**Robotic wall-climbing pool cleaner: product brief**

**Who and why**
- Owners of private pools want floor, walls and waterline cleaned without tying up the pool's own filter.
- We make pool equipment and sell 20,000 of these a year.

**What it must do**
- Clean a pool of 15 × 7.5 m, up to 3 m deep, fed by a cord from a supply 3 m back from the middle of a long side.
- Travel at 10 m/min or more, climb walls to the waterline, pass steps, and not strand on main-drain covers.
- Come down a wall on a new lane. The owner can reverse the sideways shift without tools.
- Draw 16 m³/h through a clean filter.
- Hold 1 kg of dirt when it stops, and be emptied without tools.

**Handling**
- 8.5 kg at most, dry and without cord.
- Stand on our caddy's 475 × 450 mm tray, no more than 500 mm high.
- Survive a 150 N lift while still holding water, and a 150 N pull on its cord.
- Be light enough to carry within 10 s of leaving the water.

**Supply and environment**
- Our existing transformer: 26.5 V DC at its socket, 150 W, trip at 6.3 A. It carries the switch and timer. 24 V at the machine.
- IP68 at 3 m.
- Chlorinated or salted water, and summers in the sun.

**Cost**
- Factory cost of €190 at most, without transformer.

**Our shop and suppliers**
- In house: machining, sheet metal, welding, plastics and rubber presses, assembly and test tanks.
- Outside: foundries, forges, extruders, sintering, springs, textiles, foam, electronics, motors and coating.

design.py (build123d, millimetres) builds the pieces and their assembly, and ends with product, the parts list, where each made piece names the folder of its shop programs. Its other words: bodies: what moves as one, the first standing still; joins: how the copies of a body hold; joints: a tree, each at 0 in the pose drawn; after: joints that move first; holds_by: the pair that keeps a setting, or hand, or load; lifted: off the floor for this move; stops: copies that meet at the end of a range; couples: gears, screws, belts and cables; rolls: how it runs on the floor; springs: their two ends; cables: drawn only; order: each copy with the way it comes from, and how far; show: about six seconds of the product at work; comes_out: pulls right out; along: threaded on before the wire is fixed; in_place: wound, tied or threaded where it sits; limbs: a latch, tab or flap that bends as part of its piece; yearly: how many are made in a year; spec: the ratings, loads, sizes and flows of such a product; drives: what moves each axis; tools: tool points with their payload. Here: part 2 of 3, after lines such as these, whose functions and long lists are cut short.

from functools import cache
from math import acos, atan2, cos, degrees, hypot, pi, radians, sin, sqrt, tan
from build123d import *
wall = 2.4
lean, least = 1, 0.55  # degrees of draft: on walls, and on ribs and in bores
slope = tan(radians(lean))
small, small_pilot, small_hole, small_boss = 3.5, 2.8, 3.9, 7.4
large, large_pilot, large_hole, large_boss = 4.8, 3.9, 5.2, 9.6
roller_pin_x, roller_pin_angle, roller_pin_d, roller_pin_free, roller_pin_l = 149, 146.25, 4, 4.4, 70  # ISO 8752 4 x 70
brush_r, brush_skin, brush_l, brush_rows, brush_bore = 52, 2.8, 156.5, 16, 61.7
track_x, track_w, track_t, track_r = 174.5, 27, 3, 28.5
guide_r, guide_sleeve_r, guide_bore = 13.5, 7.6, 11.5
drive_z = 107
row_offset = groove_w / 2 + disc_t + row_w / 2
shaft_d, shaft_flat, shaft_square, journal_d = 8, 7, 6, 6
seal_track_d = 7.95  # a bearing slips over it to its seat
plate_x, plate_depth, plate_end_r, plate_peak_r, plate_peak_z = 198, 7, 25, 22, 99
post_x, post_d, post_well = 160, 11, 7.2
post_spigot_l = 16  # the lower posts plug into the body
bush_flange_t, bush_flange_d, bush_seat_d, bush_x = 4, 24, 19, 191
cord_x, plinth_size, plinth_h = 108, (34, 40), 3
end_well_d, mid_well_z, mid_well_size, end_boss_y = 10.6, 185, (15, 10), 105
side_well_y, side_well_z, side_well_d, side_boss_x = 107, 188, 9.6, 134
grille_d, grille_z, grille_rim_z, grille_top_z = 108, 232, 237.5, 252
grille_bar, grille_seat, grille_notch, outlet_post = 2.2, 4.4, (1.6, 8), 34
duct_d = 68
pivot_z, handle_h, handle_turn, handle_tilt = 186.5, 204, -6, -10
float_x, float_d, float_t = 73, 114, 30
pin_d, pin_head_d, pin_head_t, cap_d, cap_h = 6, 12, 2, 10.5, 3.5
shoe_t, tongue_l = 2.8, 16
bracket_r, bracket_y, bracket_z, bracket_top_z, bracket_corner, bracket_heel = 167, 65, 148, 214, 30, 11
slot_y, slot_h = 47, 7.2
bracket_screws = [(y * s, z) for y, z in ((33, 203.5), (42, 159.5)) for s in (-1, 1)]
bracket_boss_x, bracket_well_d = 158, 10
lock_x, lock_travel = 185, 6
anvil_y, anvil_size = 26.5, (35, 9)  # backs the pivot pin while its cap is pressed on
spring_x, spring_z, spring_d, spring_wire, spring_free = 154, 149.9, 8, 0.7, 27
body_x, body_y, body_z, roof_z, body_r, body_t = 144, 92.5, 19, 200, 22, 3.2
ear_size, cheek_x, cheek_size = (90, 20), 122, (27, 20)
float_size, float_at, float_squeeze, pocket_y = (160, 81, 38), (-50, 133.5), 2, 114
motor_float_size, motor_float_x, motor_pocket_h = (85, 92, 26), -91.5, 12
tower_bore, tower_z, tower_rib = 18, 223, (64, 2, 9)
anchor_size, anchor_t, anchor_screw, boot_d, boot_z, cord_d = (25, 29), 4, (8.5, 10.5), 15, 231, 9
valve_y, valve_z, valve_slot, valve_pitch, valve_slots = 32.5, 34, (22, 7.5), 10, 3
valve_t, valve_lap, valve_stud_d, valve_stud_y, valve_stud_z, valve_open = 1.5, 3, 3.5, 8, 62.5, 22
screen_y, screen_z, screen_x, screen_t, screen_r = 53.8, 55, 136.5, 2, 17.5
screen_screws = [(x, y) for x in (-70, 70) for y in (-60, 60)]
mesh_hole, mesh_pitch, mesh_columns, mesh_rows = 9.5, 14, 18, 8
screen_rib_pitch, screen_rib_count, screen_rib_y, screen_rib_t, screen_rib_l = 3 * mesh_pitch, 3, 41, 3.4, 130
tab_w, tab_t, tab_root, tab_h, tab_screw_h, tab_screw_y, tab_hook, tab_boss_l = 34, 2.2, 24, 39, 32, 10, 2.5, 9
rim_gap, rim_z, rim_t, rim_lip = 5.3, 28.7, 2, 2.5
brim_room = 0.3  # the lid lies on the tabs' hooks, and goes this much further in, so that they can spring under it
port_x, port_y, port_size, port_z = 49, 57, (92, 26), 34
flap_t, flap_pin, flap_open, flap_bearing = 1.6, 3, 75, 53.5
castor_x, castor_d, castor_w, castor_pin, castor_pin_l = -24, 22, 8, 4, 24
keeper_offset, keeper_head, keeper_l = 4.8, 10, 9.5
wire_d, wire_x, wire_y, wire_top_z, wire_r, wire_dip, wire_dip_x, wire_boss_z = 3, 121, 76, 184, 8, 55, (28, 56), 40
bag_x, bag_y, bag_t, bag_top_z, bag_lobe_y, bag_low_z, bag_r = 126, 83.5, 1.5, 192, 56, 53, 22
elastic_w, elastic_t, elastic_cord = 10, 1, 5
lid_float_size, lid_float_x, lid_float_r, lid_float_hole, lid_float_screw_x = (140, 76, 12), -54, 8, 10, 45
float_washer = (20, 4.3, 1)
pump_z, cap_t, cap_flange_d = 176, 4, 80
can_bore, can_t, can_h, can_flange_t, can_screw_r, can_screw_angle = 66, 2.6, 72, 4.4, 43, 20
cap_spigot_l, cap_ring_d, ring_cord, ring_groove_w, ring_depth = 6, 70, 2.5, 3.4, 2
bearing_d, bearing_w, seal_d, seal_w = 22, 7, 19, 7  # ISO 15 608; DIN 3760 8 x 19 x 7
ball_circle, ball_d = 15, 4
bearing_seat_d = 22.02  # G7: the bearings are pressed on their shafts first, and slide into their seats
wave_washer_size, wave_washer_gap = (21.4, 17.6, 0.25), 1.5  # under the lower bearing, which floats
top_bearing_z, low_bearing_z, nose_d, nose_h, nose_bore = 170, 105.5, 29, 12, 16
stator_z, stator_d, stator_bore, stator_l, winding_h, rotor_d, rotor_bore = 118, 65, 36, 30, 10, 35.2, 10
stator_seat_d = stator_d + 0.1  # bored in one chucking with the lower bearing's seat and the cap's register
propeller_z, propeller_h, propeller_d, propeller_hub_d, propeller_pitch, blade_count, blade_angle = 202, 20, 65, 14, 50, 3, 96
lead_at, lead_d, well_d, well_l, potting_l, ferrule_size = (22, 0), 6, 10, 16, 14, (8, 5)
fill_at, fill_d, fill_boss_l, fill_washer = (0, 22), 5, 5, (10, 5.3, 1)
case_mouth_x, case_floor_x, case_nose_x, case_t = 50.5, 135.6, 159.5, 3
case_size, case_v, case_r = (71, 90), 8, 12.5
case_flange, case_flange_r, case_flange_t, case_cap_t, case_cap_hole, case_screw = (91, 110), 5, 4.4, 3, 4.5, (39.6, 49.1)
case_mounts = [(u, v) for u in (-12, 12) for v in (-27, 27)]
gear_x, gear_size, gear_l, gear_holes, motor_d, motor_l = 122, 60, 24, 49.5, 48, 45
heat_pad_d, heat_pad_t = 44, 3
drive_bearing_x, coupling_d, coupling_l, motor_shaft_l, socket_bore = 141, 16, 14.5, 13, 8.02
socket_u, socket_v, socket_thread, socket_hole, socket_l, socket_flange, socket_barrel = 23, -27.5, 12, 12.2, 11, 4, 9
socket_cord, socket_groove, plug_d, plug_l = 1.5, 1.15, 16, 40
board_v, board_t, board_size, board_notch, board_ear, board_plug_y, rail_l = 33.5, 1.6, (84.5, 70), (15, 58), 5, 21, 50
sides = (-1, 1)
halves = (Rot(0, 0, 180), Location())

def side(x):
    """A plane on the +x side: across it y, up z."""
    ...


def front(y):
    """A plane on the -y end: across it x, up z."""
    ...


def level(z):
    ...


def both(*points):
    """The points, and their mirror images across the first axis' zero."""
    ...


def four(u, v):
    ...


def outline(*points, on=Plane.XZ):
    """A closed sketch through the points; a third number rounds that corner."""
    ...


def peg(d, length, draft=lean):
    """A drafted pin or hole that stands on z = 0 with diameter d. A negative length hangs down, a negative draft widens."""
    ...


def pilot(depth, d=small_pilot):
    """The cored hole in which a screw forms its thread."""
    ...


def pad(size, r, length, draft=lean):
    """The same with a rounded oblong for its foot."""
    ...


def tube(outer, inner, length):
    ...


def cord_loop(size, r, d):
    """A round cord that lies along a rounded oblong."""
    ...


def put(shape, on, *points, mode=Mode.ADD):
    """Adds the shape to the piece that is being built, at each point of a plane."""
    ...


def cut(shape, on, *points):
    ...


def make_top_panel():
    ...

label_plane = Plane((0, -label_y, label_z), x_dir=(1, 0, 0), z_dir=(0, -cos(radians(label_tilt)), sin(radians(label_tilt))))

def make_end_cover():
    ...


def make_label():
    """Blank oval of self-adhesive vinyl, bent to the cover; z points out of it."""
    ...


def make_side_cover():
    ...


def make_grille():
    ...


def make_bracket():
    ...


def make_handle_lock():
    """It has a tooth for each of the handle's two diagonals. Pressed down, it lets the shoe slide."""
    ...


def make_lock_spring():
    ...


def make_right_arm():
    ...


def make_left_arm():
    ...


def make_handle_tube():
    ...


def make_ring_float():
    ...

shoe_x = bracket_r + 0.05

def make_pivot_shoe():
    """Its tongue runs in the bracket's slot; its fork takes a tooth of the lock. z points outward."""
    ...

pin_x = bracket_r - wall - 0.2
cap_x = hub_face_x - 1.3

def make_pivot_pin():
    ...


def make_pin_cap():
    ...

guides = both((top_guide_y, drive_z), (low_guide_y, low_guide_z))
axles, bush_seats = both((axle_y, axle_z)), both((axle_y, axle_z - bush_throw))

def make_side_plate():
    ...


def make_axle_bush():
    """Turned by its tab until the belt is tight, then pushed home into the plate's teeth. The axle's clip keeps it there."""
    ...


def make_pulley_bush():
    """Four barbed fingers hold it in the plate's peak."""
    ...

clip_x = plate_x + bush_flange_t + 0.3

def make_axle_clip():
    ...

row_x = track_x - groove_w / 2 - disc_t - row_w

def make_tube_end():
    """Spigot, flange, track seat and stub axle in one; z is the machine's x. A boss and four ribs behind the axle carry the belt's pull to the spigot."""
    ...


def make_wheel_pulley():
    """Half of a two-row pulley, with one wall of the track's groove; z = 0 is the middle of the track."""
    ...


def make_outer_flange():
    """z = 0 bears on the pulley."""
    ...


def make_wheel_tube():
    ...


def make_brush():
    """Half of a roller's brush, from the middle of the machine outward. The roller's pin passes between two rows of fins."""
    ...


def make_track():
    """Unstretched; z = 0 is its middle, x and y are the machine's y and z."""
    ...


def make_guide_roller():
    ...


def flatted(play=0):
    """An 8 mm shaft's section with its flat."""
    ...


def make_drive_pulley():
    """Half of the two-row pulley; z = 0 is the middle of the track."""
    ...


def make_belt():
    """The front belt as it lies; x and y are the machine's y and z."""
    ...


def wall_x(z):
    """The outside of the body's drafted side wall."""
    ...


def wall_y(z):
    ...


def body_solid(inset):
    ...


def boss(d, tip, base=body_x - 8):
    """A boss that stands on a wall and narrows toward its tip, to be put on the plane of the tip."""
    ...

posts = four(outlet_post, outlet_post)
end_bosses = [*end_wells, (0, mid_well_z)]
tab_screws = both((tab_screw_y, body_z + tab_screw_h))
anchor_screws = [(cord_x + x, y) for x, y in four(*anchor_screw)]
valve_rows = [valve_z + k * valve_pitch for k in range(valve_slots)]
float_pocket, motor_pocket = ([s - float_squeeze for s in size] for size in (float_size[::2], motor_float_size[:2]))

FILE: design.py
def make_body():
    tab_x, socket_x = body_x + tab_boss_l, post_x + 0.7
    with BuildPart() as anvils:
        put(pad(anvil_size, 2.5, pin_x - wall_x(pivot_z) + 1, least), side(wall_x(pivot_z) - 1), *both((anvil_y, pivot_z)))
        cut(pad([s - 3.8 for s in anvil_size], 0.8, pin_x - wall_x(pivot_z), -least), side(wall_x(pivot_z) + 0.2), *both((anvil_y, pivot_z)))
        Cylinder(pin_x - pin_head_t - 0.3, 500, rotation=(0, 0, 180), mode=Mode.INTERSECT)
    with BuildPart() as flank:
        put(boss(large_boss, bracket_boss_x), side(bracket_boss_x), *bracket_screws[2:])
        put(boss(large_boss, bracket_boss_x, wall_x(roof_z) - 1), side(bracket_boss_x), *bracket_screws[:2])
        put(boss(small_boss, post_x), side(post_x), *guides[:2])
        put(pad((guide_bore + 4, 1.4), 0, body_x - 8 - socket_x, -0.5), side(socket_x), *guides[:2])
        cut(peg(post_d + 0.3, 2, 0), side(post_x), *guides[:2])
        put(boss(post_d + 2 * wall, socket_x), side(socket_x), *guides[2:])
        put(boss(small_boss, tab_x), side(tab_x), *tab_screws)
        put(pad(ear_size, 6, -body_t, -lean), side(wall_x(roof_z - 7)), (0, roof_z))
        put(pad(cheek_size, 5, -wall, -lean), side(cheek_x), *both((side_well_y - 6, side_well_z - 3.5)))
        put(boss(small_boss, side_boss_x, cheek_x), side(side_boss_x), *both((side_well_y, side_well_z)))
        add(anvils.part)
    with BuildPart() as flank_holes:
        put(pilot(-15, large_pilot), side(bracket_boss_x), *bracket_screws)
        put(pilot(-18.5), side(post_x), *guides[:2])
        put(peg(post_d + 0.2, post_x - post_spigot_l - socket_x, least), side(socket_x), *guides[2:])
        put(peg(post_d + 1.6, -0.8, 45), side(socket_x), *guides[2:])
        put(pilot(-12), side(side_boss_x), *both((side_well_y, side_well_z)))
        put(pilot(-11.6), side(tab_x), *tab_screws)
        put(pad(valve_slot, 2, -6, lean), side(body_x), *both(*((valve_y, z) for z in valve_rows)))
        put(peg(valve_stud_d + 0.1, -6, least), side(body_x), *both(*((valve_y + s * valve_stud_y, valve_stud_z) for s in sides)))
    with BuildPart() as end:
        depth = pocket_y - body_y + 8
        put(boss(small_boss, end_boss_y, body_y - 8), front(end_boss_y), *end_bosses)
        cut(pilot(-14), front(end_boss_y), *end_bosses)
        put(pad([s + 3.5 for s in float_pocket], 2.5, -depth, -0.7), front(pocket_y), float_at)
        cut(pad(float_pocket, 0.8, -depth, 0.7), front(pocket_y), float_at)
    with BuildPart() as body:
        add(body_solid(0))
        add([*(turn * flank.part for turn in halves), end.part, end.part.mirror(Plane.XZ)])
        put(peg(duct_d + 2 * wall + 0.6, grille_z - roof_z), level(roof_z))
        put(peg(small_boss, roof_z - grille_z + wall, -lean), level(grille_z - wall), *posts)
        put(peg(tower_bore + 2 * wall, roof_z - tower_z, -lean), level(tower_z), (cord_x, 0))
        put(peg(small_boss, roof_z - tower_z, -least), level(tower_z), *anchor_screws)
        add([Pos(cord_x, 0, roof_z - 1) * Rot(0, 0, turn) * pad(tower_rib[:2], 0, tower_rib[2]) for turn in (0, 90)])
        put(peg(small_boss, -12, -lean), level(roof_z + 12), *screen_screws)
        add(body_solid(body_t), mode=Mode.SUBTRACT)
        put(peg(small_boss, roof_z - body_t - pump_z, -lean), level(pump_z), *posts)
        put(pad([s + 4 for s in motor_pocket], 2.5, -motor_pocket_h), level(roof_z - body_t), (motor_float_x, 0))
        cut(pad(motor_pocket, 0.8, -motor_pocket_h, -lean), level(roof_z - body_t), (motor_float_x, 0))
        add([turn * flank_holes.part for turn in halves], mode=Mode.SUBTRACT)
        cut(peg(duct_d + 0.4, 40, least), level(roof_z - body_t))
        cut(peg(tower_bore, roof_z - body_t - tower_z, -least), level(tower_z), (cord_x, 0))
        cut(pilot(roof_z - tower_z + 2), level(tower_z), *anchor_screws)
        cut(pilot(roof_z - pump_z), level(pump_z), *posts)
        cut(pilot(roof_z - grille_z + 2 * wall), level(grille_z - wall), *posts)
        cut(pilot(12.5), level(roof_z - body_t), *screen_screws)
        drive_side = Plane.YZ.offset(-body_x)
        cut(peg(nose_d - 0.5, 8, 0), drive_side, (0, drive_z))
        cut(peg(small_hole, 8, 0), drive_side, *((u, drive_z + v) for u, v in case_mounts))
    return body.part


def make_trim_float():
    with BuildPart() as block:
        Box(*float_size)
    return block.part


def make_motor_float():
    with BuildPart() as block:
        Box(*motor_float_size)
    return block.part


valve_size = (valve_slot[0] + 2 * valve_lap, valve_stud_z - valve_z + valve_slot[1] / 2 + 2 * valve_lap + 1)


def make_drain_flap():
    """The pump sucks it shut; out of the pool, the water in the body pushes it open. It hangs on two barbed studs, which stand on the x axis."""
    r, neck = valve_stud_d / 2, -body_t - 0.05
    with BuildPart() as stud:
        revolve(outline((0, 0), (r, 0), (r, neck), (r + 0.75, neck), (r + 0.75, neck - 0.5), (r - 0.6, neck - 2.8), (0, neck - 2.8)), Axis.Z)
    with BuildPart() as flap:
        put(pad(valve_size, 3, valve_t, 0), Plane.XY, (0, valve_lap + 1 - valve_size[1] / 2))
        put(stud.part, Plane.XY, *both((valve_stud_y, 0)))
    return flap.part


def make_cord_anchor():
    """Moulded on the floating cord, whose pull it takes to the body's tower."""
    # The cord is left out beyond the boot's flared mouth
    top, r = boot_z - tower_z, cord_d / 2
    with BuildPart() as anchor:
        add(pad(anchor_size, 4, anchor_t, 0))
        revolve(outline((0, -16), (tower_bore / 2 - 3, -16), (tower_bore / 2 - 0.2, -9), (tower_bore / 2 - 0.2, 0), (boot_d / 2, anchor_t), (boot_d / 2, top, 0.6), (r + 1.8, top), (r + 0.2, top - 3), (r, top - 3), (r, top - 0.5), (0, top - 0.5)), Axis.Z)
        cut(peg(small_hole, anchor_t, 0), Plane.XY, *four(*anchor_screw))
    return anchor.part


def screen_solid(inset, half_length):
    top, foot = roof_z - body_t, screen_z + inset
    y = screen_y - inset
    low = y - (top - foot) * slope
    with BuildPart() as solid:
        extrude(outline((-y, top), (-low, foot, screen_r - inset), (low, foot, screen_r - inset), (y, top), on=Plane.YZ), half_length, both=True)
    return solid.part


def make_screen():
    """Keeps the bag off the motors. Where no motor backs it, ribs carry the pressure on a full bag."""
    columns = [(k - (mesh_columns - 1) / 2) * mesh_pitch for k in range(mesh_columns)]
    with BuildPart() as ribs:
        rib = pad((screen_rib_t, 2 * (screen_y - screen_rib_y)), 0, screen_rib_l, least)
        put(rib, level(screen_z + screen_t), *(((k + 1) * screen_rib_pitch, s * screen_y) for k in range(screen_rib_count) for s in sides))
        add(screen_solid(screen_t / 2, screen_x), mode=Mode.INTERSECT)
    with BuildPart() as screen:
        add(screen_solid(0, screen_x))
        put(pad((2 * screen_x - 20, 2 * screen_screws[1][1] + 10), 4, -2, 0), level(roof_z - body_t))
        add(screen_solid(screen_t, screen_x + 1), mode=Mode.SUBTRACT)
        add(ribs.part)
        cut(pad((mesh_hole, mesh_hole), 0, 2 * screen_y, 0), front(-screen_y), *((x, screen_z + screen_r + 8 + k * mesh_pitch) for x in columns for k in range(mesh_rows)))
        cut(pad((mesh_hole, mesh_hole), 0, 4, 0), level(screen_z - 1), *((x, (k - 1.5) * mesh_pitch) for x in columns for k in range(4)))
        cut(peg(small_hole, -2, 0), level(roof_z - body_t), *screen_screws)
    return screen.part


def make_lock_tab():
    """Holds the lid; a finger bends it outward. The origin is on the lower edge of the body's wall, x points outward."""
    catch, screws = -body_t, both((tab_screw_y, tab_screw_h))
    leaf = [(0, tab_h), (0, tab_root + 1), (0.3, tab_root), (0.3, catch), (-tab_hook, catch), (-tab_hook, catch - 0.8), (0.8, catch - 7), (tab_t + 0.3, catch - 7), (tab_t + 0.3, tab_h)]
    with BuildPart() as tab:
        extrude(outline(*((x - z * slope, z) for x, z in leaf)), tab_w / 2, both=True)
        cut(pad((8, 5), 0.5, -5, -3), side(0.5), *((k * tab_w / 3, catch - 4.3) for k in (-1, 0, 1)))
        put(peg(small_boss + 4.6, tab_boss_l + tab_t - 1), side(1), *screws)  # caps over the body's bosses
        cut(peg(small_boss + 0.6, tab_boss_l + 1), side(-1), *screws)
        cut(peg(small_hole, tab_t, 0), side(tab_boss_l), *screws)
    return tab.part


# ---------------------------------------------------------------- Bottom lid

lid_z, brim_z = body_z - body_t, body_z - brim_room
hinge_y, hinge_z = port_y + port_size[1] / 2 + rim_t + 0.9, port_z + flap_pin / 2 + 0.3
bearing_z = hinge_z + flap_pin / 2 + 0.2
flap_screws = [(port_x + s * flap_bearing, hinge_y - keeper_offset) for s in (-1, 1)]
castor_z = lid_z + castor_pin / 2
castor_screws = [(castor_x + s * (castor_pin_l / 2 - 1), port_y + s * (keeper_offset + 0.4)) for s in (-1, 1)]
wire_foot_z = body_z
lid_float_screws = [(lid_float_x + s * lid_float_screw_x, 0) for s in sides]
lid_float_top = body_z + lid_float_size[2] - 0.5


def rim_section(offset):
    """Size and corner radius of an outline that far outside the lid's rim, which follows the body's wall."""
    inset = body_t + rim_gap - offset
    return (2 * (body_x - inset), 2 * (body_y - inset)), body_r - inset


def lid_hollows():
    """What one half of the lid has open from below: a port, and a castor's housing."""
    under = level(lid_z)
    with BuildPart() as hollows:
        put(pad([s + 0.6 for s in port_size], 1.5, port_z - lid_z), under, (port_x, port_y))
        put(pad((castor_w + 1.6, castor_d + 3.6), 1, castor_d / 2 + 3.6), under, (castor_x, port_y))
        put(pad((castor_pin_l + 0.5, castor_pin + 0.2), 0, castor_pin + 0.1, 0.5), under, (castor_x, port_y))
        put(pilot(keeper_l + 1), under, *castor_screws)
    return hollows.part


def make_lid():
    floor, (rim_x, rim_y) = level(body_z), (s / 2 for s in rim_section(0)[0])
    spacer = pad((2.4, 5), 0.8, rim_gap - 0.3, 2)  # centres the lid in the body
    with BuildPart() as half:
        put(pad([s + 2 * rim_t + 0.5 for s in port_size], 3, port_z - body_z), floor, (port_x, port_y))
        put(peg(small_boss, bearing_z - body_z, least), floor, *flap_screws)
        put(pad((3.8, 7), 0, bearing_z - body_z, least), floor, *((port_x + s * flap_bearing, hinge_y) for s in sides))
        put(pad((castor_w + 8, castor_d + 8), 3, castor_d / 2 + 2.6), floor, (castor_x, port_y))
        put(pad((castor_pin_l + 4.5, castor_pin + 4.2), 1, castor_pin - 1), floor, (castor_x, port_y))
        put(peg(small_boss, keeper_l + 0.5), floor, *castor_screws)
        put(peg(small_boss, wire_boss_z - body_z, least), floor, *both((wire_x, wire_y)))
        put(spacer, side(rim_x), *both((port_y, body_z)))
        put(spacer, front(rim_y), *both((2 * port_x, body_z)))
    with BuildPart() as hollows:
        add(lid_hollows())
        put(pilot(body_z - 0.8 - bearing_z), level(bearing_z), *flap_screws)
        put(pad((2 * flap_bearing + 1.6, flap_pin + 0.4), 0, 5, -0.5), level(hinge_z - flap_pin / 2 - 0.1), (port_x, hinge_y))
        put(peg(wire_d - 0.05, 4, 0), level(wire_foot_z), *both((wire_x, wire_y)))
        put(peg(wire_d, wire_boss_z - wire_foot_z, -least), level(wire_foot_z + 4), *both((wire_x, wire_y)))
    with BuildPart() as lid:
        put(pad((2 * body_x, 2 * body_y), body_r, brim_z - lid_z), level(lid_z))
        put(pad(*rim_section(0), rim_z - brim_z, 0), level(brim_z))
        put(pad(*rim_section(rim_lip), -rim_t, 0), level(rim_z))
        cut(pad(*rim_section(-rim_t - 0.2), rim_z - body_z, -lean), floor)
        put(peg(small_boss, lid_float_top - body_z), floor, *lid_float_screws)
        cut(pilot(-keeper_l - 0.8), level(lid_float_top), *lid_float_screws)
        add([turn * half.part for turn in halves])
        add([turn * hollows.part for turn in halves], mode=Mode.SUBTRACT)
    return lid.part


def make_flap():
    """The flow lifts it until its heel meets the port's wall. Its hinge is the x axis."""
    under, width = port_z - hinge_z, port_size[0] + 2 * rim_t
    with BuildPart() as flap:
        put(pad((width, port_size[1] + 2 * rim_t + 0.9), 0, flap_t, 0), level(under), (0, -(port_size[1] + 2 * rim_t + 0.9) / 2))
        Cylinder(flap_pin / 2, 2 * flap_bearing + 1, rotation=(0, 90, 0))
        put(Rot(flap_open - 90, 0, 0) * Pos(0, 3.2, -flap_t / 2) * pad((12, 6.4), 0, flap_t, 0), Plane.XY, *both((width / 4, 0)))
    return flap.part


def make_castor():
    """Rolls over drain covers."""
    r, half, bore = castor_d / 2, castor_w / 2, castor_pin / 2 + 0.15
    upper = [(bore, half), (bore + 2, half), (bore + 2.2, 1.1), (r - 2.4, 1.1), (r - 2.2, half), (r - 0.15, half, 1.2)]
    with BuildPart() as castor:
        revolve(outline(*upper, (r, 0), *((p[0], -p[1], *p[2:]) for p in upper[::-1])), Axis.Z)
    return castor.part


def wire_corners():
    half = [(wire_x, wire_foot_z), (wire_x, wire_top_z), (wire_dip_x[1], wire_top_z), (wire_dip_x[1], wire_top_z - wire_dip), (wire_dip_x[0], wire_top_z - wire_dip), (wire_dip_x[0], wire_top_z)]
    return [(-x, z) for x, z in half] + half[::-1]


def make_bag_wire():
    with BuildPart() as wire:
        with BuildLine(Plane.XZ) as path:
            FilletPolyline(*wire_corners(), radius=wire_r)
        with BuildSketch(level(wire_foot_z)):
            with Locations((-wire_x, 0)):
                Circle(wire_d / 2)
        sweep(path=path.line)
    return wire.part


def bag_outline(inset):
    """Two lobes that stand up on either side of the screen."""
    out, inner, top, low = bag_y + bag_t - inset, bag_lobe_y + inset, bag_top_z - inset, bag_low_z - inset
    r, turn = (out - inner) / 2, bag_r + inset
    with BuildSketch(Plane.YZ) as section:
        with BuildLine():
            Line((0, rim_z), (out, rim_z))
            Line((out, rim_z), (out, top - r))
            ThreePointArc((out, top - r), (out - r, top), (inner, top - r))
            FilletPolyline((inner, top - r), (inner, low), (0, low), radius=turn)
            mirror(about=Plane.YZ)
        make_face()
    return section.sketch


def make_bag_mantle():
    with BuildPart() as mantle:
        extrude(bag_outline(0), bag_x + bag_t, both=True)
        extrude(bag_outline(bag_t), bag_x + bag_t, both=True, mode=Mode.SUBTRACT)
    return mantle.part


def make_bag_end():
    with BuildPart() as panel:
        extrude(bag_outline(bag_t), bag_t, dir=(1, 0, 0))
    return panel.part


def make_bag_elastic():
    """The hem as it sits: sewn round the felt and drawn over the lid's lip. Its cord lies under the lip, and is too thick to pass between lip and body."""
    felt, cord_z = (2 * (bag_x + bag_t), 2 * (bag_y + bag_t)), rim_z - rim_t - elastic_cord / 2
    with BuildPart() as hem:
        put(pad(*rim_section(rim_lip + elastic_t), rim_z + elastic_t - cord_z, 0), level(cord_z))
        cut(pad(*rim_section(rim_lip), rim_z - cord_z, 0), level(cord_z))
        put(cord_loop(*rim_section(elastic_cord / 2), elastic_cord), level(cord_z))
        put(pad([s + 2 * elastic_t for s in felt], elastic_t, elastic_w, 0), level(rim_z))
        cut(pad(felt, 0, elastic_w, 0), level(rim_z))
    return hem.part


def make_lid_float():
    with BuildPart() as plate:
        with BuildSketch():
            RectangleRounded(*lid_float_size[:2], lid_float_r)
            with Locations(*both((lid_float_screw_x, 0))):
                Circle(lid_float_hole / 2, mode=Mode.SUBTRACT)
        extrude(amount=lid_float_size[2])
    return plate.part


# ---------------------------------------------------------------- Pump

can_z = pump_z - cap_t
can_screws = [(can_screw_r * cos(a), can_screw_r * sin(a)) for a in (radians(can_screw_angle + 90 * k) for k in range(4))]
cap_seat = top_bearing_z - pump_z
cap_spigot_r = can_bore / 2 - 0.03
cap_shoulder, cap_seal = cap_seat + bearing_w, nose_h - seal_w


def lobed(points, r):
    """A round flange with an ear at each point."""
    with BuildSketch() as flange:
        Circle(cap_flange_d / 2)
        for x, y in points:
            with Locations(Pos(x, y) * Rot(0, 0, degrees(atan2(y, x))) * Pos(-6, 0)):
                SlotCenterToCenter(12, 2 * r)
    return flange.sketch


def cap_casting(stock):
    """The motor cap with that much left on its seats and its flange; z = 0 is its top face."""
    low, nose, spigot = -cap_t - cap_spigot_l, nose_d / 2, cap_spigot_r + stock
    bearing, seal, flange = bearing_seat_d / 2 - stock, seal_d / 2 - stock, lobed(posts + can_screws, 5.5)
    with BuildPart() as cap:
        extrude(level(-cap_t) * flange, cap_t, taper=3)
        if stock:
            extrude(level(-cap_t) * flange, -stock)
            cut(peg(2 * cap_spigot_r - 2, -stock, 0), level(-cap_t))
        revolve(outline((0, 0), (0, nose_h), (nose - 1.3, nose_h, 1), (nose - 0.6, 1.2), (nose + 0.6, 0)), Axis.Z)
        revolve(outline((0, -cap_t), (0, cap_seat), (nose - 0.2, cap_seat), (nose, -cap_t - 0.8), (nose + 0.8, -cap_t)), Axis.Z)
        revolve(outline((cap_spigot_r - 4.6, -cap_t), (cap_spigot_r - 3.6, -cap_t - 1), (cap_spigot_r - 3.2, low), (spigot - stock / 2, low), (spigot + stock / 4, -cap_t)), Axis.Z)
        revolve(outline((0, cap_seat), (bearing + stock / 2, cap_seat), (bearing - stock / 2, cap_shoulder - stock / 2), (0, cap_shoulder - stock / 2)), Axis.Z, mode=Mode.SUBTRACT)
        revolve(outline((0, nose_h), (seal + stock / 2, nose_h), (seal - stock / 2, cap_seal + stock / 2), (0, cap_seal + stock / 2)), Axis.Z, mode=Mode.SUBTRACT)
        cut(peg(small_hole + 0.6, cap_t + 0.5, 3), level(-cap_t - 0.5), *posts, *can_screws)
    return cap.part


def make_motor_cap():
    """It cools the oil. Its powder coat runs in under the O-ring and down the chamfer of the seal's seat; the seal's rubber rim covers the bare seat,
    and no screw is threaded into it, so no bare metal is wet."""
    low = -cap_t - cap_spigot_l
    with BuildPart() as cap:
        add(cap_casting(0))
        revolve(outline((cap_spigot_r - 0.6, low), (cap_spigot_r + 1, low), (cap_spigot_r + 1, low + 1), (cap_spigot_r, low + 1)), Axis.Z, mode=Mode.SUBTRACT)
        cut(peg(bearing_d + 1, 0.5, 45), level(cap_seat))
        cut(peg(seal_d + 1, -0.5, 45), level(nose_h))
        cut(peg(nose_bore, nose_h, 0), Plane.XY)
    return cap.part


can_floor, can_seat = can_t - can_h, low_bearing_z - wave_washer_gap - can_z
can_core_d, can_seat_l, can_register_l = stator_d - 0.2, wave_washer_gap + bearing_w + 0.5, cap_spigot_l + 0.5
well_floor, fill_face = -can_h - well_l + wall, -can_h - fill_boss_l


@cache
def can_moulding():
    """The can before its bores are finished; z = 0 is its flange."""
    with BuildPart() as can:
        add(peg(can_bore + 2 * can_t, -can_h, 0.5))
        fillet(can.faces().sort_by(Axis.Z)[0].edges(), 3)
        extrude(lobed(can_screws, 5.5), -can_flange_t, taper=lean)
        put(peg(small_boss, -14.5), Plane.XY, *can_screws)
        put(peg(well_d + 2 * wall, -well_l), level(-can_h), lead_at)
        put(peg(fill_washer[0] + 1, fill_boss_l, -lean), level(fill_face), fill_at)
        cut(peg(can_core_d, can_floor, 0.5), Plane.XY)
        cut(tube(cap_ring_d - 0.2 + 2 * ring_groove_w, cap_ring_d - 0.2, ring_depth), level(-ring_depth))
        with PolarLocations(stator_d / 2 - 1, 6, 30):
            add(Pos(0, 0, can_floor) * pad((3, 1.8), 0, stator_z - can_z - can_floor, 0.5))
        put(peg(bearing_d + 5.4, can_seat + can_seat_l - can_floor), level(can_floor))
        cut(peg(bearing_seat_d - 0.7, can_seat_l, -lean), level(can_seat))
        cut(peg(bearing_d - 5, 5, -lean), level(can_floor))
        cut(peg(well_d, well_floor - can_floor), level(can_floor), lead_at)
        cut(peg(lead_d + 0.2, -wall, 0), level(well_floor), lead_at)
        cut(peg(fill_d - 1.4, can_floor - fill_face), level(fill_face), fill_at)
        cut(pilot(-13), Plane.XY, *can_screws)
    return can.part


def make_motor_can():
    with BuildPart() as can:
        add(can_moulding())
        cut(peg(stator_seat_d, stator_z - can_z, 0), Plane.XY)
        cut(peg(can_bore, -can_register_l, 0), Plane.XY)
        cut(peg(can_bore, (stator_seat_d - can_bore) / 2, 45), level(-can_register_l))
        cut(peg(can_bore + 1, -0.5, 45), Plane.XY)
        cut(peg(bearing_seat_d, can_seat_l, 0), level(can_seat))
        cut(peg(bearing_seat_d + 1, -0.5, 45), level(can_seat + can_seat_l))
        cut(peg(fill_d, can_floor - fill_face, 0), level(fill_face), fill_at)
    return can.part


def make_lead_ferrule():
    """Crimped on the pump's lead, it stands on the floor of the well and takes the lead's pull."""
    with BuildPart() as ferrule:
        add(tube(ferrule_size[0], lead_d + 0.1, ferrule_size[1]))
    return ferrule.part


def make_potting():
    """It holds the ferrule, the end of the lead's jacket and each of its cores."""
    with BuildPart() as potting:
        add(peg(well_d - 2 * (can_floor - well_floor) * slope - 0.04, potting_l, -lean))
        add([peg(ferrule_size[0] + 0.04, ferrule_size[1], 0), peg(lead_d + 0.1, potting_l, 0)], mode=Mode.SUBTRACT)
    return potting.part


def make_stator():
    poles = 9
    with BuildPart() as stator:
        add(peg(stator_d, stator_l, 0))
        add(peg(stator_bore, stator_l, 0), mode=Mode.SUBTRACT)
        with PolarLocations(stator_d / 2 - 8.5, poles):
            add([Pos(0, 0, stator_l) * pad((10, 12.5), 3, winding_h, 5), pad((10, 12.5), 3, -winding_h, 5)])
    return stator.part


def make_rotor():
    with BuildPart() as rotor:
        revolve(outline((rotor_bore / 2, 0), (rotor_d / 2, 0, 0.5), (rotor_d / 2, stator_l, 0.5), (rotor_bore / 2, stator_l)), Axis.Z)
    return rotor.part


pump_shaft_l = propeller_z + propeller_h - wall - low_bearing_z
pump_shaft_thread, pump_collar_d, pump_collar_z, pump_flat_z = 10, rotor_bore + 0.02, top_bearing_z - low_bearing_z, propeller_z - low_bearing_z + 2.5


def shaft_flat_cut(start, end, height=shaft_flat - shaft_d / 2):
    return Pos(0, height + 2, start) * pad((shaft_d + 2, 4), 0, end - start, 0)


def make_pump_shaft():
    r, track, collar, top = shaft_d / 2, seal_track_d / 2, pump_collar_d / 2, pump_collar_z
    with BuildPart() as shaft:
        revolve(outline((0, 0), (r - 0.4, 0), (r, 0.4), (r, bearing_w), (collar - 0.3, bearing_w), (collar, bearing_w + 0.3), (collar, top - 0.3), (collar - 0.3, top), (r, top), (r, top + bearing_w), (track, top + bearing_w), (track, pump_shaft_l - 0.5), (r - 0.5, pump_shaft_l), (0, pump_shaft_l)), Axis.Z)
        add(shaft_flat_cut(pump_flat_z, pump_shaft_l), mode=Mode.SUBTRACT)
        cut(peg(3, -pump_shaft_thread, 0), level(pump_shaft_l))
        cut(peg(2.5, -pump_shaft_thread - 3, 0), level(pump_shaft_l))
    return shaft.part


def screw_surface(angle, inner, outer, thickness):
    """A loft along the propeller's left-hand helix; thickness gives the heights below and above it, at the root and at the tip."""
    sections = []
    for k in range(7):
        turn = angle * (k / 6 - 0.5)
        (a, b), (c, d) = thickness(k / 6)
        z = propeller_h / 2 - propeller_pitch * turn / 360
        sections.append(Rot(0, 0, turn) * Wire.make_polygon([(inner, 0, z - a), (outer(k / 6), 0, z - c), (outer(k / 6), 0, z + d), (inner, 0, z + b)]))
    return Solid.make_loft(sections)


def under_blade():
    return screw_surface(blade_angle + 1, propeller_hub_d / 2 - 0.8, lambda u: propeller_d, lambda u: ((30, 0), (30, 0)))


def make_propeller():
    full = lambda u: 1 - 0.4 * (2 * u - 1) ** 2
    blade = screw_surface(blade_angle, propeller_hub_d / 2 - 1, lambda u: propeller_d / 2 - 0.1 - 3 * (2 * u - 1) ** 4, lambda u: ((1.6 * full(u),) * 2, (0.95 * full(u),) * 2))
    root = peg(propeller_hub_d + 0.1, propeller_h, -lean) & under_blade()  # drafted the other way
    with BuildPart() as propeller:
        add(peg(propeller_hub_d, propeller_h))
        with PolarLocations(0, blade_count, 90):
            add([blade, root])
        extrude(flatted(0.2), propeller_h - wall, taper=least, mode=Mode.SUBTRACT)
        cut(peg(3.3, propeller_h, 0), Plane.XY)
        cut(peg(shaft_d + 0.8, 3, 3), Plane.XY)
    return propeller.part


# ---------------------------------------------------------------- Drive unit: z is the machine's x outward, y is up from the drive axis

case_depth = case_floor_x - case_mouth_x
case_grow = case_depth * slope
case_screws = [(u, case_v + v) for u, v in four(*case_screw)]
gear_screws = four(gear_holes / 2, gear_holes / 2)
sockets = both((socket_u, socket_v))
drive_seal_x = drive_bearing_x + bearing_w + 1
ring_offset = 3.6


def case_section(offset):
    """Size and corner radius of an outline that far outside the case's mouth."""
    return [s + 2 * (case_grow + offset) for s in case_size], case_r + case_grow + offset


def make_drive_case():
    mouth, floor, back = level(case_mouth_x), level(case_floor_x), wall_x(drive_z) - body_t
    with BuildPart() as inside:
        put(peg(small_boss, case_floor_x - gear_x, -lean), level(gear_x), *gear_screws)
        put(peg(small_boss, 10, -lean), level(case_floor_x - 10), *case_mounts)
        for v in (board_v - 1.15, board_v + board_t + 1.15):
            put(pad((5.4, 2.1), 0, -rail_l, 0.5), floor, *both((case_size[0] / 2 - 0.2, v)))  # the board's rails
    with BuildPart() as case:
        put(pad(*case_section(case_t), case_depth + 6), mouth, (0, case_v))
        split(bisect_by=Plane((0, 0, back), z_dir=(0, slope, 1)), keep=Keep.BOTTOM)
        put(pad(case_flange, case_flange_r, case_flange_t), mouth, (0, case_v))
        put(peg(small_boss, 13), mouth, *case_screws)
        put(peg(nose_d - 1.2, case_nose_x - case_floor_x), floor)
        cut(pad(*case_section(0), case_depth), mouth, (0, case_v))
        add(inside.part)
        with BuildSketch(mouth):
            with Locations((0, case_v)):
                for offset, mode in ((ring_offset + ring_groove_w / 2, Mode.ADD), (ring_offset - ring_groove_w / 2, Mode.SUBTRACT)):
                    size, r = case_section(offset)
                    RectangleRounded(*size, r, mode=mode)
        extrude(amount=ring_depth, mode=Mode.SUBTRACT)
        bearing, seal, shoulder_x = bearing_seat_d / 2, seal_d / 2, drive_bearing_x + bearing_w
        revolve(outline((0, case_floor_x), (bearing + 0.5, case_floor_x), (bearing, drive_bearing_x), (bearing, shoulder_x), (seal + 0.4, shoulder_x), (seal + 0.05, drive_seal_x), (seal - 0.02, drive_seal_x + seal_w), (5.6, drive_seal_x + seal_w), (5.5, case_nose_x), (0, case_nose_x)), Axis.Z, mode=Mode.SUBTRACT)
        cut(pilot(13), mouth, *case_screws)
        cut(pilot(14.8), level(gear_x), *gear_screws)
        cut(pilot(-13.5), level(back + 1), *case_mounts)
    return case.part


def make_case_cap():
    """A stainless plate: it shuts the case, holds the board in its rails, and gives the motor's heat to the water."""
    with BuildPart() as cap:
        put(pad(case_flange, case_flange_r, -case_cap_t, 0), level(case_mouth_x), (0, case_v))
        cut(peg(socket_hole, -case_cap_t, 0), level(case_mouth_x), *sockets)
        cut(peg(case_cap_hole, -case_cap_t, 0), level(case_mouth_x), *case_screws)
    return cap.part


def make_case_ring():
    """An O-ring as it lies in the case's groove."""
    with BuildPart() as ring:
        add(cord_loop(*case_section(ring_offset), ring_cord))
    return ring.part


motor_end_x = gear_x - gear_l - motor_l
terminal_u, terminal_x = 2, motor_end_x + 6


def make_gear_motor():
    """z = 0 is the gearbox's face."""
    with BuildPart() as motor:
        add(pad((gear_size, gear_size), 6, -gear_l, 0))
        put(peg(motor_d, -motor_l, 0), level(-gear_l))
        fillet(motor.faces().sort_by(Axis.Z)[0].edges(), 2)
        put(pad((0.8, 4.8), 0, -3.5, 0), front(0.5 - motor_d / 2), *both((terminal_u, terminal_x - gear_x)))
        cut(peg(4, -gear_l, 0), Plane.XY, *gear_screws)
        cut(peg(shaft_d + 0.06, -12, 0), Plane.XY)
    return motor.part


def make_motor_output():
    with BuildPart() as shaft:
        put(peg(shaft_d, motor_shaft_l + 11.9, 0), level(-11.9))
        add(shaft_flat_cut(2, motor_shaft_l), mode=Mode.SUBTRACT)
    return shaft.part


coupling_x = drive_bearing_x - 2 - coupling_l
grub_x = coupling_x + 6
journal_x, drive_tip_x, flat_x = track_x + track_w / 2 + 0.1, plate_x + bush_flange_t - 0.5, track_x - track_w / 2
coupling_bore_l = gear_x + motor_shaft_l + 0.7 - coupling_x


def drive_shaft_profile():
    hub, r, track, end = coupling_d / 2, shaft_d / 2, seal_track_d / 2, journal_d / 2
    step, seat_end = coupling_x + coupling_l, drive_bearing_x + bearing_w
    return [(end - 0.5, drive_tip_x), (end, drive_tip_x - 0.5), (end, journal_x), (r - 0.5, journal_x), (track, journal_x - 0.9), (track, seat_end), (r, seat_end), (r, drive_bearing_x), (5.5, drive_bearing_x), (5.5, step), (hub - 0.4, step), (hub, step - 0.4), (hub, coupling_x)]


def make_drive_shaft():
    with BuildPart() as shaft:
        revolve(outline((0, drive_tip_x), *drive_shaft_profile(), (0, coupling_x)), Axis.Z)
        with PolarLocations(0, 4):
            add(shaft_flat_cut(flat_x, journal_x, shaft_square / 2), mode=Mode.SUBTRACT)
        cut(peg(socket_bore, coupling_bore_l, 0), level(coupling_x))
        cut(peg(shaft_d + 0.8, 0.4, 45), level(coupling_x))
        cut(peg(4, coupling_d / 2, 0), front(0), (0, grub_x))
    return shaft.part


def board_outline():
    """x runs from the case's floor toward its cap; the leads come up through the notch."""
    x, y, notch_x, notch = board_size[0] / 2, board_size[1] / 2, board_size[0] / 2 - board_notch[0], board_notch[1] / 2
    half = [(notch_x, notch, 2), (x, notch), (x, notch + board_ear), (notch_x + 1, notch + board_ear), (notch_x, y), (-x, y)]
    return [(p[0], -p[1], *p[2:]) for p in half[::-1]] + half


def make_board():
    with BuildPart() as board:
        extrude(outline(*board_outline(), on=Plane.XY), board_t)
    return board.part


# ---------------------------------------------------------------- Standard parts


def pan_screw(d, length, head, high, point=True):
    r, tip = d / 2, 0.8 * d if point else 0.12 * d
    with BuildPart() as screw:
        revolve(outline((0, -length), (r * (0.2 if point else 0.77), -length), (r, tip - length), (r, 0), (head / 2, 0), (head / 2, high * 0.55), (head * 0.33, high), (0, high)), Axis.Z)
        for turn in (0, 90):
            cut(Rot(0, 0, turn) * pad((head * 0.5, d * 0.22), 0, -high * 0.55, 0), level(high))
    return screw.part


def tapping(d, length):
    return pan_screw(d, length, 1.89 * d, 0.83 * d)


def make_keeper_screw():
    with BuildPart() as screw:
        add(pan_screw(small, keeper_l, 6, 2.7))
        add(peg(keeper_head, 0.9, 0))
    return screw.part


def make_roller_pin():
    """A slotted spring pin, at its free diameter."""
    r, half = roller_pin_free / 2, roller_pin_l / 2
    with BuildPart() as pin:
        revolve(outline((r - 0.8, -half), (r - 0.3, -half), (r, 0.8 - half), (r, half - 0.8), (r - 0.3, half), (r - 0.8, half)), Axis.Z)
        cut(pad((r, 1.4), 0, roller_pin_l, 0), level(-half), (r * 0.6, 0))
    return pin.part

def make_outer_ring():
    with BuildPart() as ring:
        add(tube(bearing_d, 12.7, bearing_w))
        cut(peg(17.5, 0.3, 0), Plane.XY, (0, 0, 0), (0, 0, bearing_w - 0.3))
        with Locations((0, 0, bearing_w / 2)):
            Torus(ball_circle / 2, ball_d / 2 - 0.05)  # the row of balls
    return ring.part


def make_inner_ring():
    with BuildPart() as ring:
        add(tube(12.5, shaft_d, bearing_w))
        with Locations((0, 0, bearing_w / 2)):
            Torus(ball_circle / 2, ball_d / 2, mode=Mode.SUBTRACT)
    return ring.part


def make_lip_seal():
    """Two sprung lips, back to back: one keeps the water out, the other the oil or grease in."""
    r, out, half = seal_track_d / 2, seal_d / 2, seal_w / 2
    upper = [(out + 0.1, half - 0.6), (out, half), (out - 1.5, half), (out - 1.5, 0.8), (r + 1.8, 0.8), (r + 1.8, half - 0.3), (r + 0.7, half - 0.3), (r - 0.15, half - 1.2)]
    with BuildPart() as seal:
        revolve(outline(*((u, half - v) for u, v in upper[::-1]), *((u, half + v) for u, v in upper), (r + 0.7, half)), Axis.Z)
    return seal.part


def o_ring(bore, cord):
    with BuildPart() as ring:
        Torus((bore + cord) / 2, cord / 2)
    return ring.part


def make_wave_washer():
    """Drawn 0.2 higher than the gap in which it is squeezed."""
    outer, inner, t = wave_washer_size
    half, rise = outer / 2, wave_washer_gap + 0.2 - t
    with BuildPart() as washer:
        with BuildSketch(Plane.XZ):
            with BuildLine():
                arcs = [ThreePointArc((-half - 0.1, z), (0, z + rise), (half + 0.1, z)) for z in (0, t)]
                for end in (0, 1):
                    Line(arcs[0] @ end, arcs[1] @ end)
            make_face()
        extrude(amount=outer, both=True)
        put(tube(outer, inner, 4), level(-1), mode=Mode.INTERSECT)
    return washer.part


def make_socket(pins):
    """z = 0 bears on the case's cap, with an O-ring in its groove; the plug's nut screws on its barrel."""
    top = socket_flange + socket_barrel
    with BuildPart() as socket:
        with BuildSketch():
            RegularPolygon(9, 6, major_radius=False)
        extrude(amount=socket_flange)
        put(peg(socket_thread, socket_l + top, 0), level(-socket_l))
        cut(tube(socket_thread + 4.2, socket_thread, socket_groove), Plane.XY)
        cut(peg(socket_thread - 3, -7, 0), level(top))
        with PolarLocations(2.2, pins):
            add(Pos(0, 0, top - 7) * peg(1.5, 6, 0))
        put(pad((1.4, 1.6), 0, 7, 0), level(top - 7), (0, socket_thread / 2 - 1.6))  # key
    return socket.part


def make_plug():
    """z = 0 is the socket's flange."""
    r, bore = plug_d / 2, socket_thread / 2
    with BuildPart() as plug:
        revolve(outline((0, socket_barrel), (bore, socket_barrel), (bore, 0.5), (r, 0.5, 0.5), (r, 15, 0.5), (r - 1, 15), (r - 1.5, plug_l - 12), (lead_d / 2 + 1, plug_l), (0, plug_l)), Axis.Z)
    return plug.part


def make_thin_nut():
    with BuildPart() as nut:
        with BuildSketch():
            RegularPolygon(9, 6, major_radius=False)
            Circle(socket_thread / 2, mode=Mode.SUBTRACT)
        extrude(amount=6)
    return nut.part


def make_grub_screw():
    with BuildPart() as screw:
        revolve(outline((0, -5), (1.5, -5), (2, -4.5), (2, 0), (0, 0)), Axis.Z)
        with BuildSketch():
            RegularPolygon(1, 6, major_radius=False)
        extrude(amount=-1.6, mode=Mode.SUBTRACT)
    return screw.part


# ---------------------------------------------------------------- Assembly


def outward(s, x, y, z):
    """A place on the side s whose z points out of the machine."""
    return Plane((s * x, y, z), x_dir=(0, s, 0), z_dir=(s, 0, 0)).location


over = Rot(180, 0, 0)
carrier = Pos(0, 0, pivot_z) * Rot(0, 0, handle_turn)
handle = carrier * Rot(handle_tilt, 0, 0)
unit = outward(-1, 0, 0, drive_z)
ends = [outward(s, 0, y, z) * Rot(0, 0, s * roller_pin_angle) for y, z in axles for s in sides]
wall_foot = Pos(body_x, 0, body_z)
valves = [turn * Pos(wall_x(valve_stud_z), y, valve_stud_z) * Rot(0, -lean, 0) * side(0).location for turn in halves for y in (-valve_y, valve_y)]
socket_places = [unit * Pos(u, v, case_mouth_x - case_cap_t) * over for u, v in sockets]
well_place = Pos(*lead_at, can_z + well_floor)
board_x = -case_mouth_x - 0.3 - board_size[0] / 2
board_z = drive_z + board_v

if __name__ == "__main__":
    end_cover, side_cover, bracket, lock, spring = make_end_cover(), make_side_cover(), make_bracket(), make_handle_lock(), make_lock_spring()
    shoe, pin, pin_cap, trim_float, tab = make_pivot_shoe(), make_pivot_pin(), make_pin_cap(), make_trim_float(), make_lock_tab()
    plate, axle_bush, pulley_bush, clip, guide = make_side_plate(), make_axle_bush(), make_pulley_bush(), make_axle_clip(), make_guide_roller()
    wheel_tube, tube_end, wheel_pulley, flange, brush = make_wheel_tube(), make_tube_end(), make_wheel_pulley(), make_outer_flange(), make_brush()
    track, belt, drive_pulley, drain_flap, seal = make_track(), make_belt(), make_drive_pulley(), make_drain_flap(), make_lip_seal()
    plug, nut, socket_ring, roller_pin = make_plug(), make_thin_nut(), o_ring(socket_thread, socket_cord), make_roller_pin()
    flap, castor, castor_axle, wire, bag_end, keeper = make_flap(), make_castor(), peg(castor_pin, castor_pin_l, 0), make_bag_wire(), make_bag_end(), make_keeper_screw()
    outer_ring, inner_ring, washer = make_outer_ring(), make_inner_ring(), tube(*float_washer)
    screw_13, screw_16, screw_38, large_16 = tapping(small, 13), tapping(small, 16), tapping(small, 38), tapping(large, 16)
    bearings = [Pos(0, 0, low_bearing_z), Pos(0, 0, top_bearing_z), unit * Pos(0, 0, drive_bearing_x)]
    assembly = Compound(children=[
        Location() * make_body(),  # Body-1
        Location() * make_top_panel(),  # Top panel-1
        *[at * end_cover for at in halves[::-1]],  # End cover
        label_plane.location * make_label(),  # Label-1
        *[at * side_cover for at in halves],  # Side cover
        Pos(0, 0, grille_z) * make_grille(),  # Grille-1
        *[Pos(x, y, grille_z + grille_seat) * screw_16 for x, y in posts],  # Grille screw
        *[at * front(end_boss_y + wall).location * Pos(x, z) * screw_13 for at in halves[::-1] for x, z in end_bosses],  # End screw
        *[outward(s, side_boss_x + wall, y, z) * screw_13 for s in sides for y, z in both((side_well_y, side_well_z))],  # Side screw
        *[Pos(float_at[0], s * (wall_y(float_at[1] - float_size[2] / 2) + float_size[1] / 2), float_at[1]) * trim_float for s in sides],  # Trim float
        Pos(motor_float_x, 0, roof_z - body_t - motor_float_size[2] / 2) * make_motor_float(),  # Motor float-1
        *[at * drain_flap for at in valves],  # Drain flap
        Pos(cord_x, 0, tower_z) * make_cord_anchor(),  # Cord anchor-1
        *[Pos(x, y, tower_z + anchor_t) * screw_16 for x, y in anchor_screws],  # Anchor screw
        Location() * make_screen(),  # Screen-1
        *[Pos(x, y, roof_z - body_t - 2) * over * screw_13 for x, y in screen_screws],  # Screen screw
        *[at * wall_foot * tab for at in halves],  # Lock tab
        *[outward(s, body_x + tab_boss_l + tab_t, y, z) * screw_13 for s in sides for y, z in tab_screws],  # Tab screw
        *[at * bracket for at in halves],  # Bracket
        *[outward(s, bracket_boss_x + (3 if z > pivot_z else wall), y, z) * large_16 for s in sides for y, z in bracket_screws],  # Bracket screw
        *[at * lock for at in halves],  # Handle lock
        *[Pos(s * spring_x, 0, spring_z) * spring for s in sides],  # Lock spring
        *[carrier * outward(s, shoe_x, 0, 0) * shoe for s in sides],  # Pivot shoe
        *[carrier * outward(s, pin_x, 0, 0) * pin for s in sides],  # Pivot pin
        *[carrier * outward(s, cap_x, 0, 0) * pin_cap for s in sides],  # Pin cap
        handle * make_left_arm(),  # Left arm-1
        handle * make_right_arm(),  # Right arm-1
        handle * Pos(0, 0, handle_h) * make_handle_tube(),  # Handle tube-1
        handle * Pos(float_x, 0, handle_h) * make_ring_float(),  # Ring float-1
        *[at * plate for at in halves],  # Side plate
        *[outward(s, post_x + 3, y, z) * screw_13 for s in sides for y, z in guides[:2]],  # Upper post screw
        *[outward(s, track_x, y, z) * guide for s in sides for y, z in guides],  # Guide roller
        *[outward(s, plate_x, y, z) * axle_bush for y, z in axles for s in sides],  # Axle bush
        *[outward(s, plate_x, 0, drive_z) * pulley_bush for s in sides],  # Pulley bush
        *[outward(1, 0, y, z) * Rot(0, 0, roller_pin_angle) * wheel_tube for y, z in axles],  # Wheel tube
        *[at * Rot(0, 0, 180 / brush_rows) * brush for at in ends],  # Brush
        *[at * tube_end for at in ends],  # Tube end
        *[at * front(0).location * Pos(0, roller_pin_x) * roller_pin for at in ends],  # Roller pin
        *[at * Pos(0, 0, track_x) * turn * wheel_pulley for at in ends for turn in (over, Location())],  # Wheel pulley
        *[at * Pos(0, 0, 2 * track_x - row_x) * flange for at in ends],  # Outer flange
        *[at * Pos(0, 0, clip_x + 0.05) * clip for at in ends],  # Axle clip
        *[outward(s, track_x, 0, 0) * track for s in sides],  # Track
        *[outward(s, s * (-track_x + s * row_offset), 0, 0) * belt for s in sides[::-1]],  # Belt
        unit * make_drive_case(),  # Drive case-1
        *[unit * Pos(u, v, wall_x(drive_z + v) + 0.03) * screw_13 for u, v in case_mounts],  # Mount screw
        unit * Pos(0, 0, drive_seal_x) * seal,  # Lip seal-1
        unit * Pos(0, 0, gear_x) * make_gear_motor(),  # Gear motor-1
        unit * Pos(0, 0, gear_x) * Rot(0, 0, 180) * make_motor_output(),  # Motor output-1
        *[unit * Pos(u, v, gear_x - gear_l) * over * screw_38 for u, v in gear_screws],  # Gearbox screw
        unit * Pos(0, 0, motor_end_x) * peg(heat_pad_d, -heat_pad_t, 0),  # Heat pad-1
        unit * make_drive_shaft(),  # Drive shaft-1
        unit * front(coupling_d / 2).location * Pos(0, grub_x) * make_grub_screw(),  # Grub screw-1
        *[unit * Pos(0, 0, track_x) * turn * drive_pulley for turn in (Rot(0, 180, 0), Location())],  # Drive pulley
        Pos(board_x, 0, board_z) * make_board(),  # Board-1
        unit * Pos(0, case_v, case_mouth_x + ring_depth / 2) * make_case_ring(),  # Case ring-1
        unit * make_case_cap(),  # Case cap-1
        *[unit * Pos(u, v, case_mouth_x - case_cap_t) * over * screw_13 for u, v in case_screws],  # Cap screw
        socket_places[0] * make_socket(2),  # Cord socket-1
        socket_places[1] * make_socket(3),  # Pump socket-1
        *[at * Pos(0, 0, socket_groove / 2) * socket_ring for at in socket_places],  # Socket ring
        *[unit * Pos(u, v, case_mouth_x) * nut for u, v in sockets],  # Socket nut
        socket_places[0] * Pos(0, 0, socket_flange) * plug,  # Cord plug-1
        socket_places[1] * Pos(0, 0, socket_flange) * plug,  # Pump plug-1
        Pos(0, 0, pump_z) * make_motor_cap(),  # Motor cap-1
        Pos(0, 0, pump_z + cap_seal) * seal,  # Lip seal-2
        Pos(0, 0, can_z + can_seat) * make_wave_washer(),  # Wave washer-1
        Pos(0, 0, can_z - ring_depth / 2) * o_ring(cap_ring_d, ring_cord),  # Cap ring-1
        Pos(0, 0, can_z) * make_motor_can(),  # Motor can-1
        well_place * make_lead_ferrule(),  # Lead ferrule-1
        well_place * make_potting(),  # Potting-1
        Pos(*fill_at, can_z + fill_face) * over * tube(*fill_washer),  # Fill washer-1
        Pos(*fill_at, can_z + fill_face - fill_washer[2]) * over * pan_screw(fill_d, 8, 9.5, 3.7, point=False),  # Fill plug-1
        *[Pos(x, y, pump_z) * screw_16 for x, y in can_screws],  # Can screw
        *[Pos(x, y, can_z) * over * screw_16 for x, y in posts],  # Pump screw
        Pos(0, 0, stator_z) * Rot(0, 0, 20) * make_stator(),  # Stator-1
        Pos(0, 0, stator_z) * make_rotor(),  # Rotor-1
        Pos(0, 0, low_bearing_z) * make_pump_shaft(),  # Pump shaft-1
        *[at * outer_ring for at in bearings],  # Outer ring
        *[at * inner_ring for at in bearings],  # Inner ring
        Pos(0, 0, propeller_z) * make_propeller(),  # Propeller-1
        Pos(0, 0, propeller_z + propeller_h) * pan_screw(3, 10, 5.6, 2.4, point=False),  # Propeller screw-1
        Location() * make_lid(),  # Lid-1
        *[at * Pos(port_x, hinge_y, hinge_z) * flap for at in halves],  # Flap
        *[at * Pos(x, y, bearing_z) * keeper for at in halves for x, y in flap_screws],  # Flap screw
        *[at * outward(1, castor_x, port_y, castor_z) * castor for at in halves],  # Castor
        *[at * outward(1, castor_x - castor_pin_l / 2, port_y, castor_z) * castor_axle for at in halves],  # Castor pin
        *[at * Pos(x, y, lid_z) * over * keeper for at in halves for x, y in castor_screws],  # Castor screw
        Pos(lid_float_x, 0, body_z) * make_lid_float(),  # Lid float-1
        *[Pos(x, y, lid_float_top) * washer for x, y in lid_float_screws],  # Float washer
        *[Pos(x, y, lid_float_top + float_washer[2]) * keeper for x, y in lid_float_screws],  # Float screw
        *[Pos(0, s * wire_y, 0) * wire for s in sides],  # Bag wire
        Location() * make_bag_mantle(),  # Bag mantle-1
        *[at * Pos(bag_x, 0, 0) * bag_end for at in halves],  # Bag end
        Location() * make_bag_elastic(),  # Bag elastic-1
    ])


def copies(name, *numbers):
    """Copies 1 to n of a piece, or those listed."""
    return [f"{name}-{k}" for k in (range(1, numbers[0] + 1) if len(numbers) == 1 else numbers)]


def made(name, material, finish, **more):
    return {name: {"folder": name.lower().replace(" ", "_"), "material": material, "finish": finish, **more}}


def bought(what, *names, **more):
    return {name: {"bought": what, **more} for name in names}


def step(names, way, travel):
    return {"put": [names] if isinstance(names, str) else names, "from": list(way), "travel": travel}


def hinge(name, at, axis, on="frame", **more):
    return {"name": name, "type": "hinge", "on": on, "moves": name, "at": list(at), "axis": list(axis), **more}


orange, blue, deep_blue, grey, white, black = "#e07c08 plastic", "#2f5fb5 plastic", "#244c96 rubber", "#c8c8c6 plastic", "#eeeeea plastic", "black plastic"
acetal, stainless = "acetal (POM)", "stainless steel 316"
X, Y, Z, back_x, back_y, down = (1, 0, 0), (0, 1, 0), (0, 0, 1), (-1, 0, 0), (0, -1, 0), (0, 0, -1)
handle_axis = Vector(cos(radians(handle_turn)), sin(radians(handle_turn)), 0)
slide_angle = degrees(atan2(slot_y - tongue_l / 2, bracket_r - wall))
guide_places = [(s * track_x, y, z) for s in sides for y, z in guides]
rollers = {"front roller": (1, 2), "rear roller": (3, 4)}
hands = {"left": 1, "right": 2}
roller_pin_way = (0, sin(radians(roller_pin_angle)), -cos(radians(roller_pin_angle)))


def roller_steps(k):
    """Roller k is built from its middle outward."""
    steps = [{"put": [f"Wheel tube-{k}"]}]
    for n, way in ((2 * k - 1, back_x), (2 * k, X)):
        steps += [step(f"Brush-{n}", way, 160), step(f"Tube end-{n}", way, 30), step(f"Roller pin-{n}", roller_pin_way, 75)]
        steps += [step(name, way, 55) for name in (f"Wheel pulley-{2 * n - 1}", f"Wheel pulley-{2 * n}", f"Outer flange-{n}")]
    return steps


def plate_steps(k, way):
    """The axle bushes go in last: without them the axles lie 3 mm inward, and the belts are slack enough to pass the guide rollers."""
    inward = [-v for v in way]
    return [
        {"group": f"plate {k}", "steps": [{"put": [f"Side plate-{k}"]}, step(f"Pulley bush-{k}", way, 12), step(copies("Guide roller", *range(4 * k - 3, 4 * k + 1)), inward, 48)]},
        step(f"@plate {k}", way, 72),
        step(copies("Upper post screw", 2 * k - 1, 2 * k), way, 55),
        step(copies("Axle bush", k, k + 2), way, 25),
    ]


def bracket_steps(k, way):
    inward, along = [-v for v in way], handle_axis * way[0]
    return [
        {"group": f"bracket {k}", "steps": [
            {"put": [f"Bracket-{k}"]},
            {"put": [f"Handle lock-{k}"], "path": [[0, 0, 0.2 - lock_travel], [45 * inward[0], 0, 0]]},
            {"put": [f"Lock spring-{k}"], "from": inward, "travel": 20},
            step(f"Pivot pin-{k}", -along, 55),
            step(f"Pivot shoe-{k}", along, 45),
        ]},
        step(f"@bracket {k}", way, 25),
        step(copies("Bracket screw", *range(4 * k - 3, 4 * k + 1)), way, 45),
    ]


def lead(d, finish, *points):
    return {"d": d, "finish": finish, "through": [["frame", list(at), list(way)] for at, way in points]}


socket_z, socket_in_x, plug_end_x = drive_z + socket_v, -case_mouth_x - socket_l, -case_mouth_x + case_cap_t + socket_flange + plug_l
notch_x, header_x, header_z = -terminal_x, board_x + board_size[0] / 2 - board_notch[0] - 10, board_z + board_t + 4


def core(finish, s, k):
    """One of a socket's tails, round the motor and up through the board's notch to its plug."""
    x, header_y = notch_x + 2 * k, s * board_plug_y + 4 * k
    return lead(1.8, finish, ((socket_in_x, s * socket_u + 2 * k, socket_z), back_x), ((socket_in_x - 7 + 2 * k, s * (socket_u + 5), socket_z + 11), Z), ((x, s * (motor_d / 2 + 5), drive_z + 4), Z), ((x + 1, header_y, board_z - 3), Z), ((header_x, header_y, header_z), back_x))


socket_threads = [
    {"male": True, "d": socket_thread, "pitch": 1.5, "from": [0, 0, 0], "to": [0, 0, -socket_l]},
    {"male": True, "d": socket_thread, "pitch": 1, "from": [0, 0, socket_flange], "to": [0, 0, socket_flange + socket_barrel]},
]
plug_threads = [{"male": False, "d": socket_thread, "pitch": 1, "from": [0, 0, 0.5], "to": [0, 0, socket_barrel]}]

product = {
    "name": "Robotic wall-climbing pool cleaner",
    "yearly": 20000,
    "pieces": {
        **made("Body", "ABS", "#244c96 plastic"),
        **made("Top panel", "ASA", orange),
        **made("End cover", "ASA", orange),
        **made("Side cover", "ASA", orange),
        **made("Grille", "ASA", orange),
        **made("Label", "PVC", "white plastic"),
        **made("Bracket", "ASA", blue),
        **made("Handle lock", acetal, blue),
        **made("Lock spring", "stainless steel 304", "stainless steel"),
        **made("Pivot shoe", acetal, blue),
        **made("Pivot pin", stainless, "stainless steel"),
        **made("Left arm", "ASA", grey),
        **made("Right arm", "ASA", grey),
        **made("Handle tube", "PVC", grey),
        **made("Ring float", "foam", "#1668c8 foam"),
        **made("Side plate", "ASA", blue),
        **made("Axle bush", "HDPE", orange),
        **made("Pulley bush", acetal, orange),
        **made("Axle clip", acetal, orange, flexible=True),
        **made("Guide roller", acetal, black),
        **made("Wheel tube", "PVC", grey),
        **made("Tube end", acetal, orange),
        **made("Wheel pulley", acetal, white),
        **made("Outer flange", acetal, orange),
        **made("Brush", "TPE", deep_blue),
        **made("Track", "TPE", "#2f5fb5 rubber"),
        **made("Drive pulley", acetal, white),
        **made("Drive case", "ABS", black),
        **made("Case cap", stainless, "stainless steel"),
        **made("Drive shaft", stainless, "stainless steel"),
        **made("Board", "FR4", "green"),
        **made("Motor cap", "aluminium A380", "grey paint"),
        **made("Motor can", "PBT-GF30", black),
        **made("Pump shaft", stainless, "stainless steel"),
        **made("Propeller", "PP-GF30", white),
        **made("Screen", "PP", white),
        **made("Lock tab", acetal, white),
        **made("Trim float", "foam", "white foam"),
        **made("Motor float", "foam", "white foam"),
        **made("Drain flap", "silicone", "white rubber"),
        **made("Lid", "ABS", "#244c96 plastic"),
        **made("Flap", acetal, black),  # heavier than water, so that it falls shut
        **made("Castor", acetal, white),
        **made("Lid float", "foam", "white foam"),
        **made("Bag wire", stainless, "stainless steel"),
        **made("Bag mantle", "felt", "white felt"),
        **made("Bag end", "felt", "white felt"),
        **bought("planetary gear motor 24 V 20 W, 60 mm flange, gearbox 60:1, 66 rpm, 1.5 N m", "Gear motor", finish="zinc steel", material="steel", grams=880),
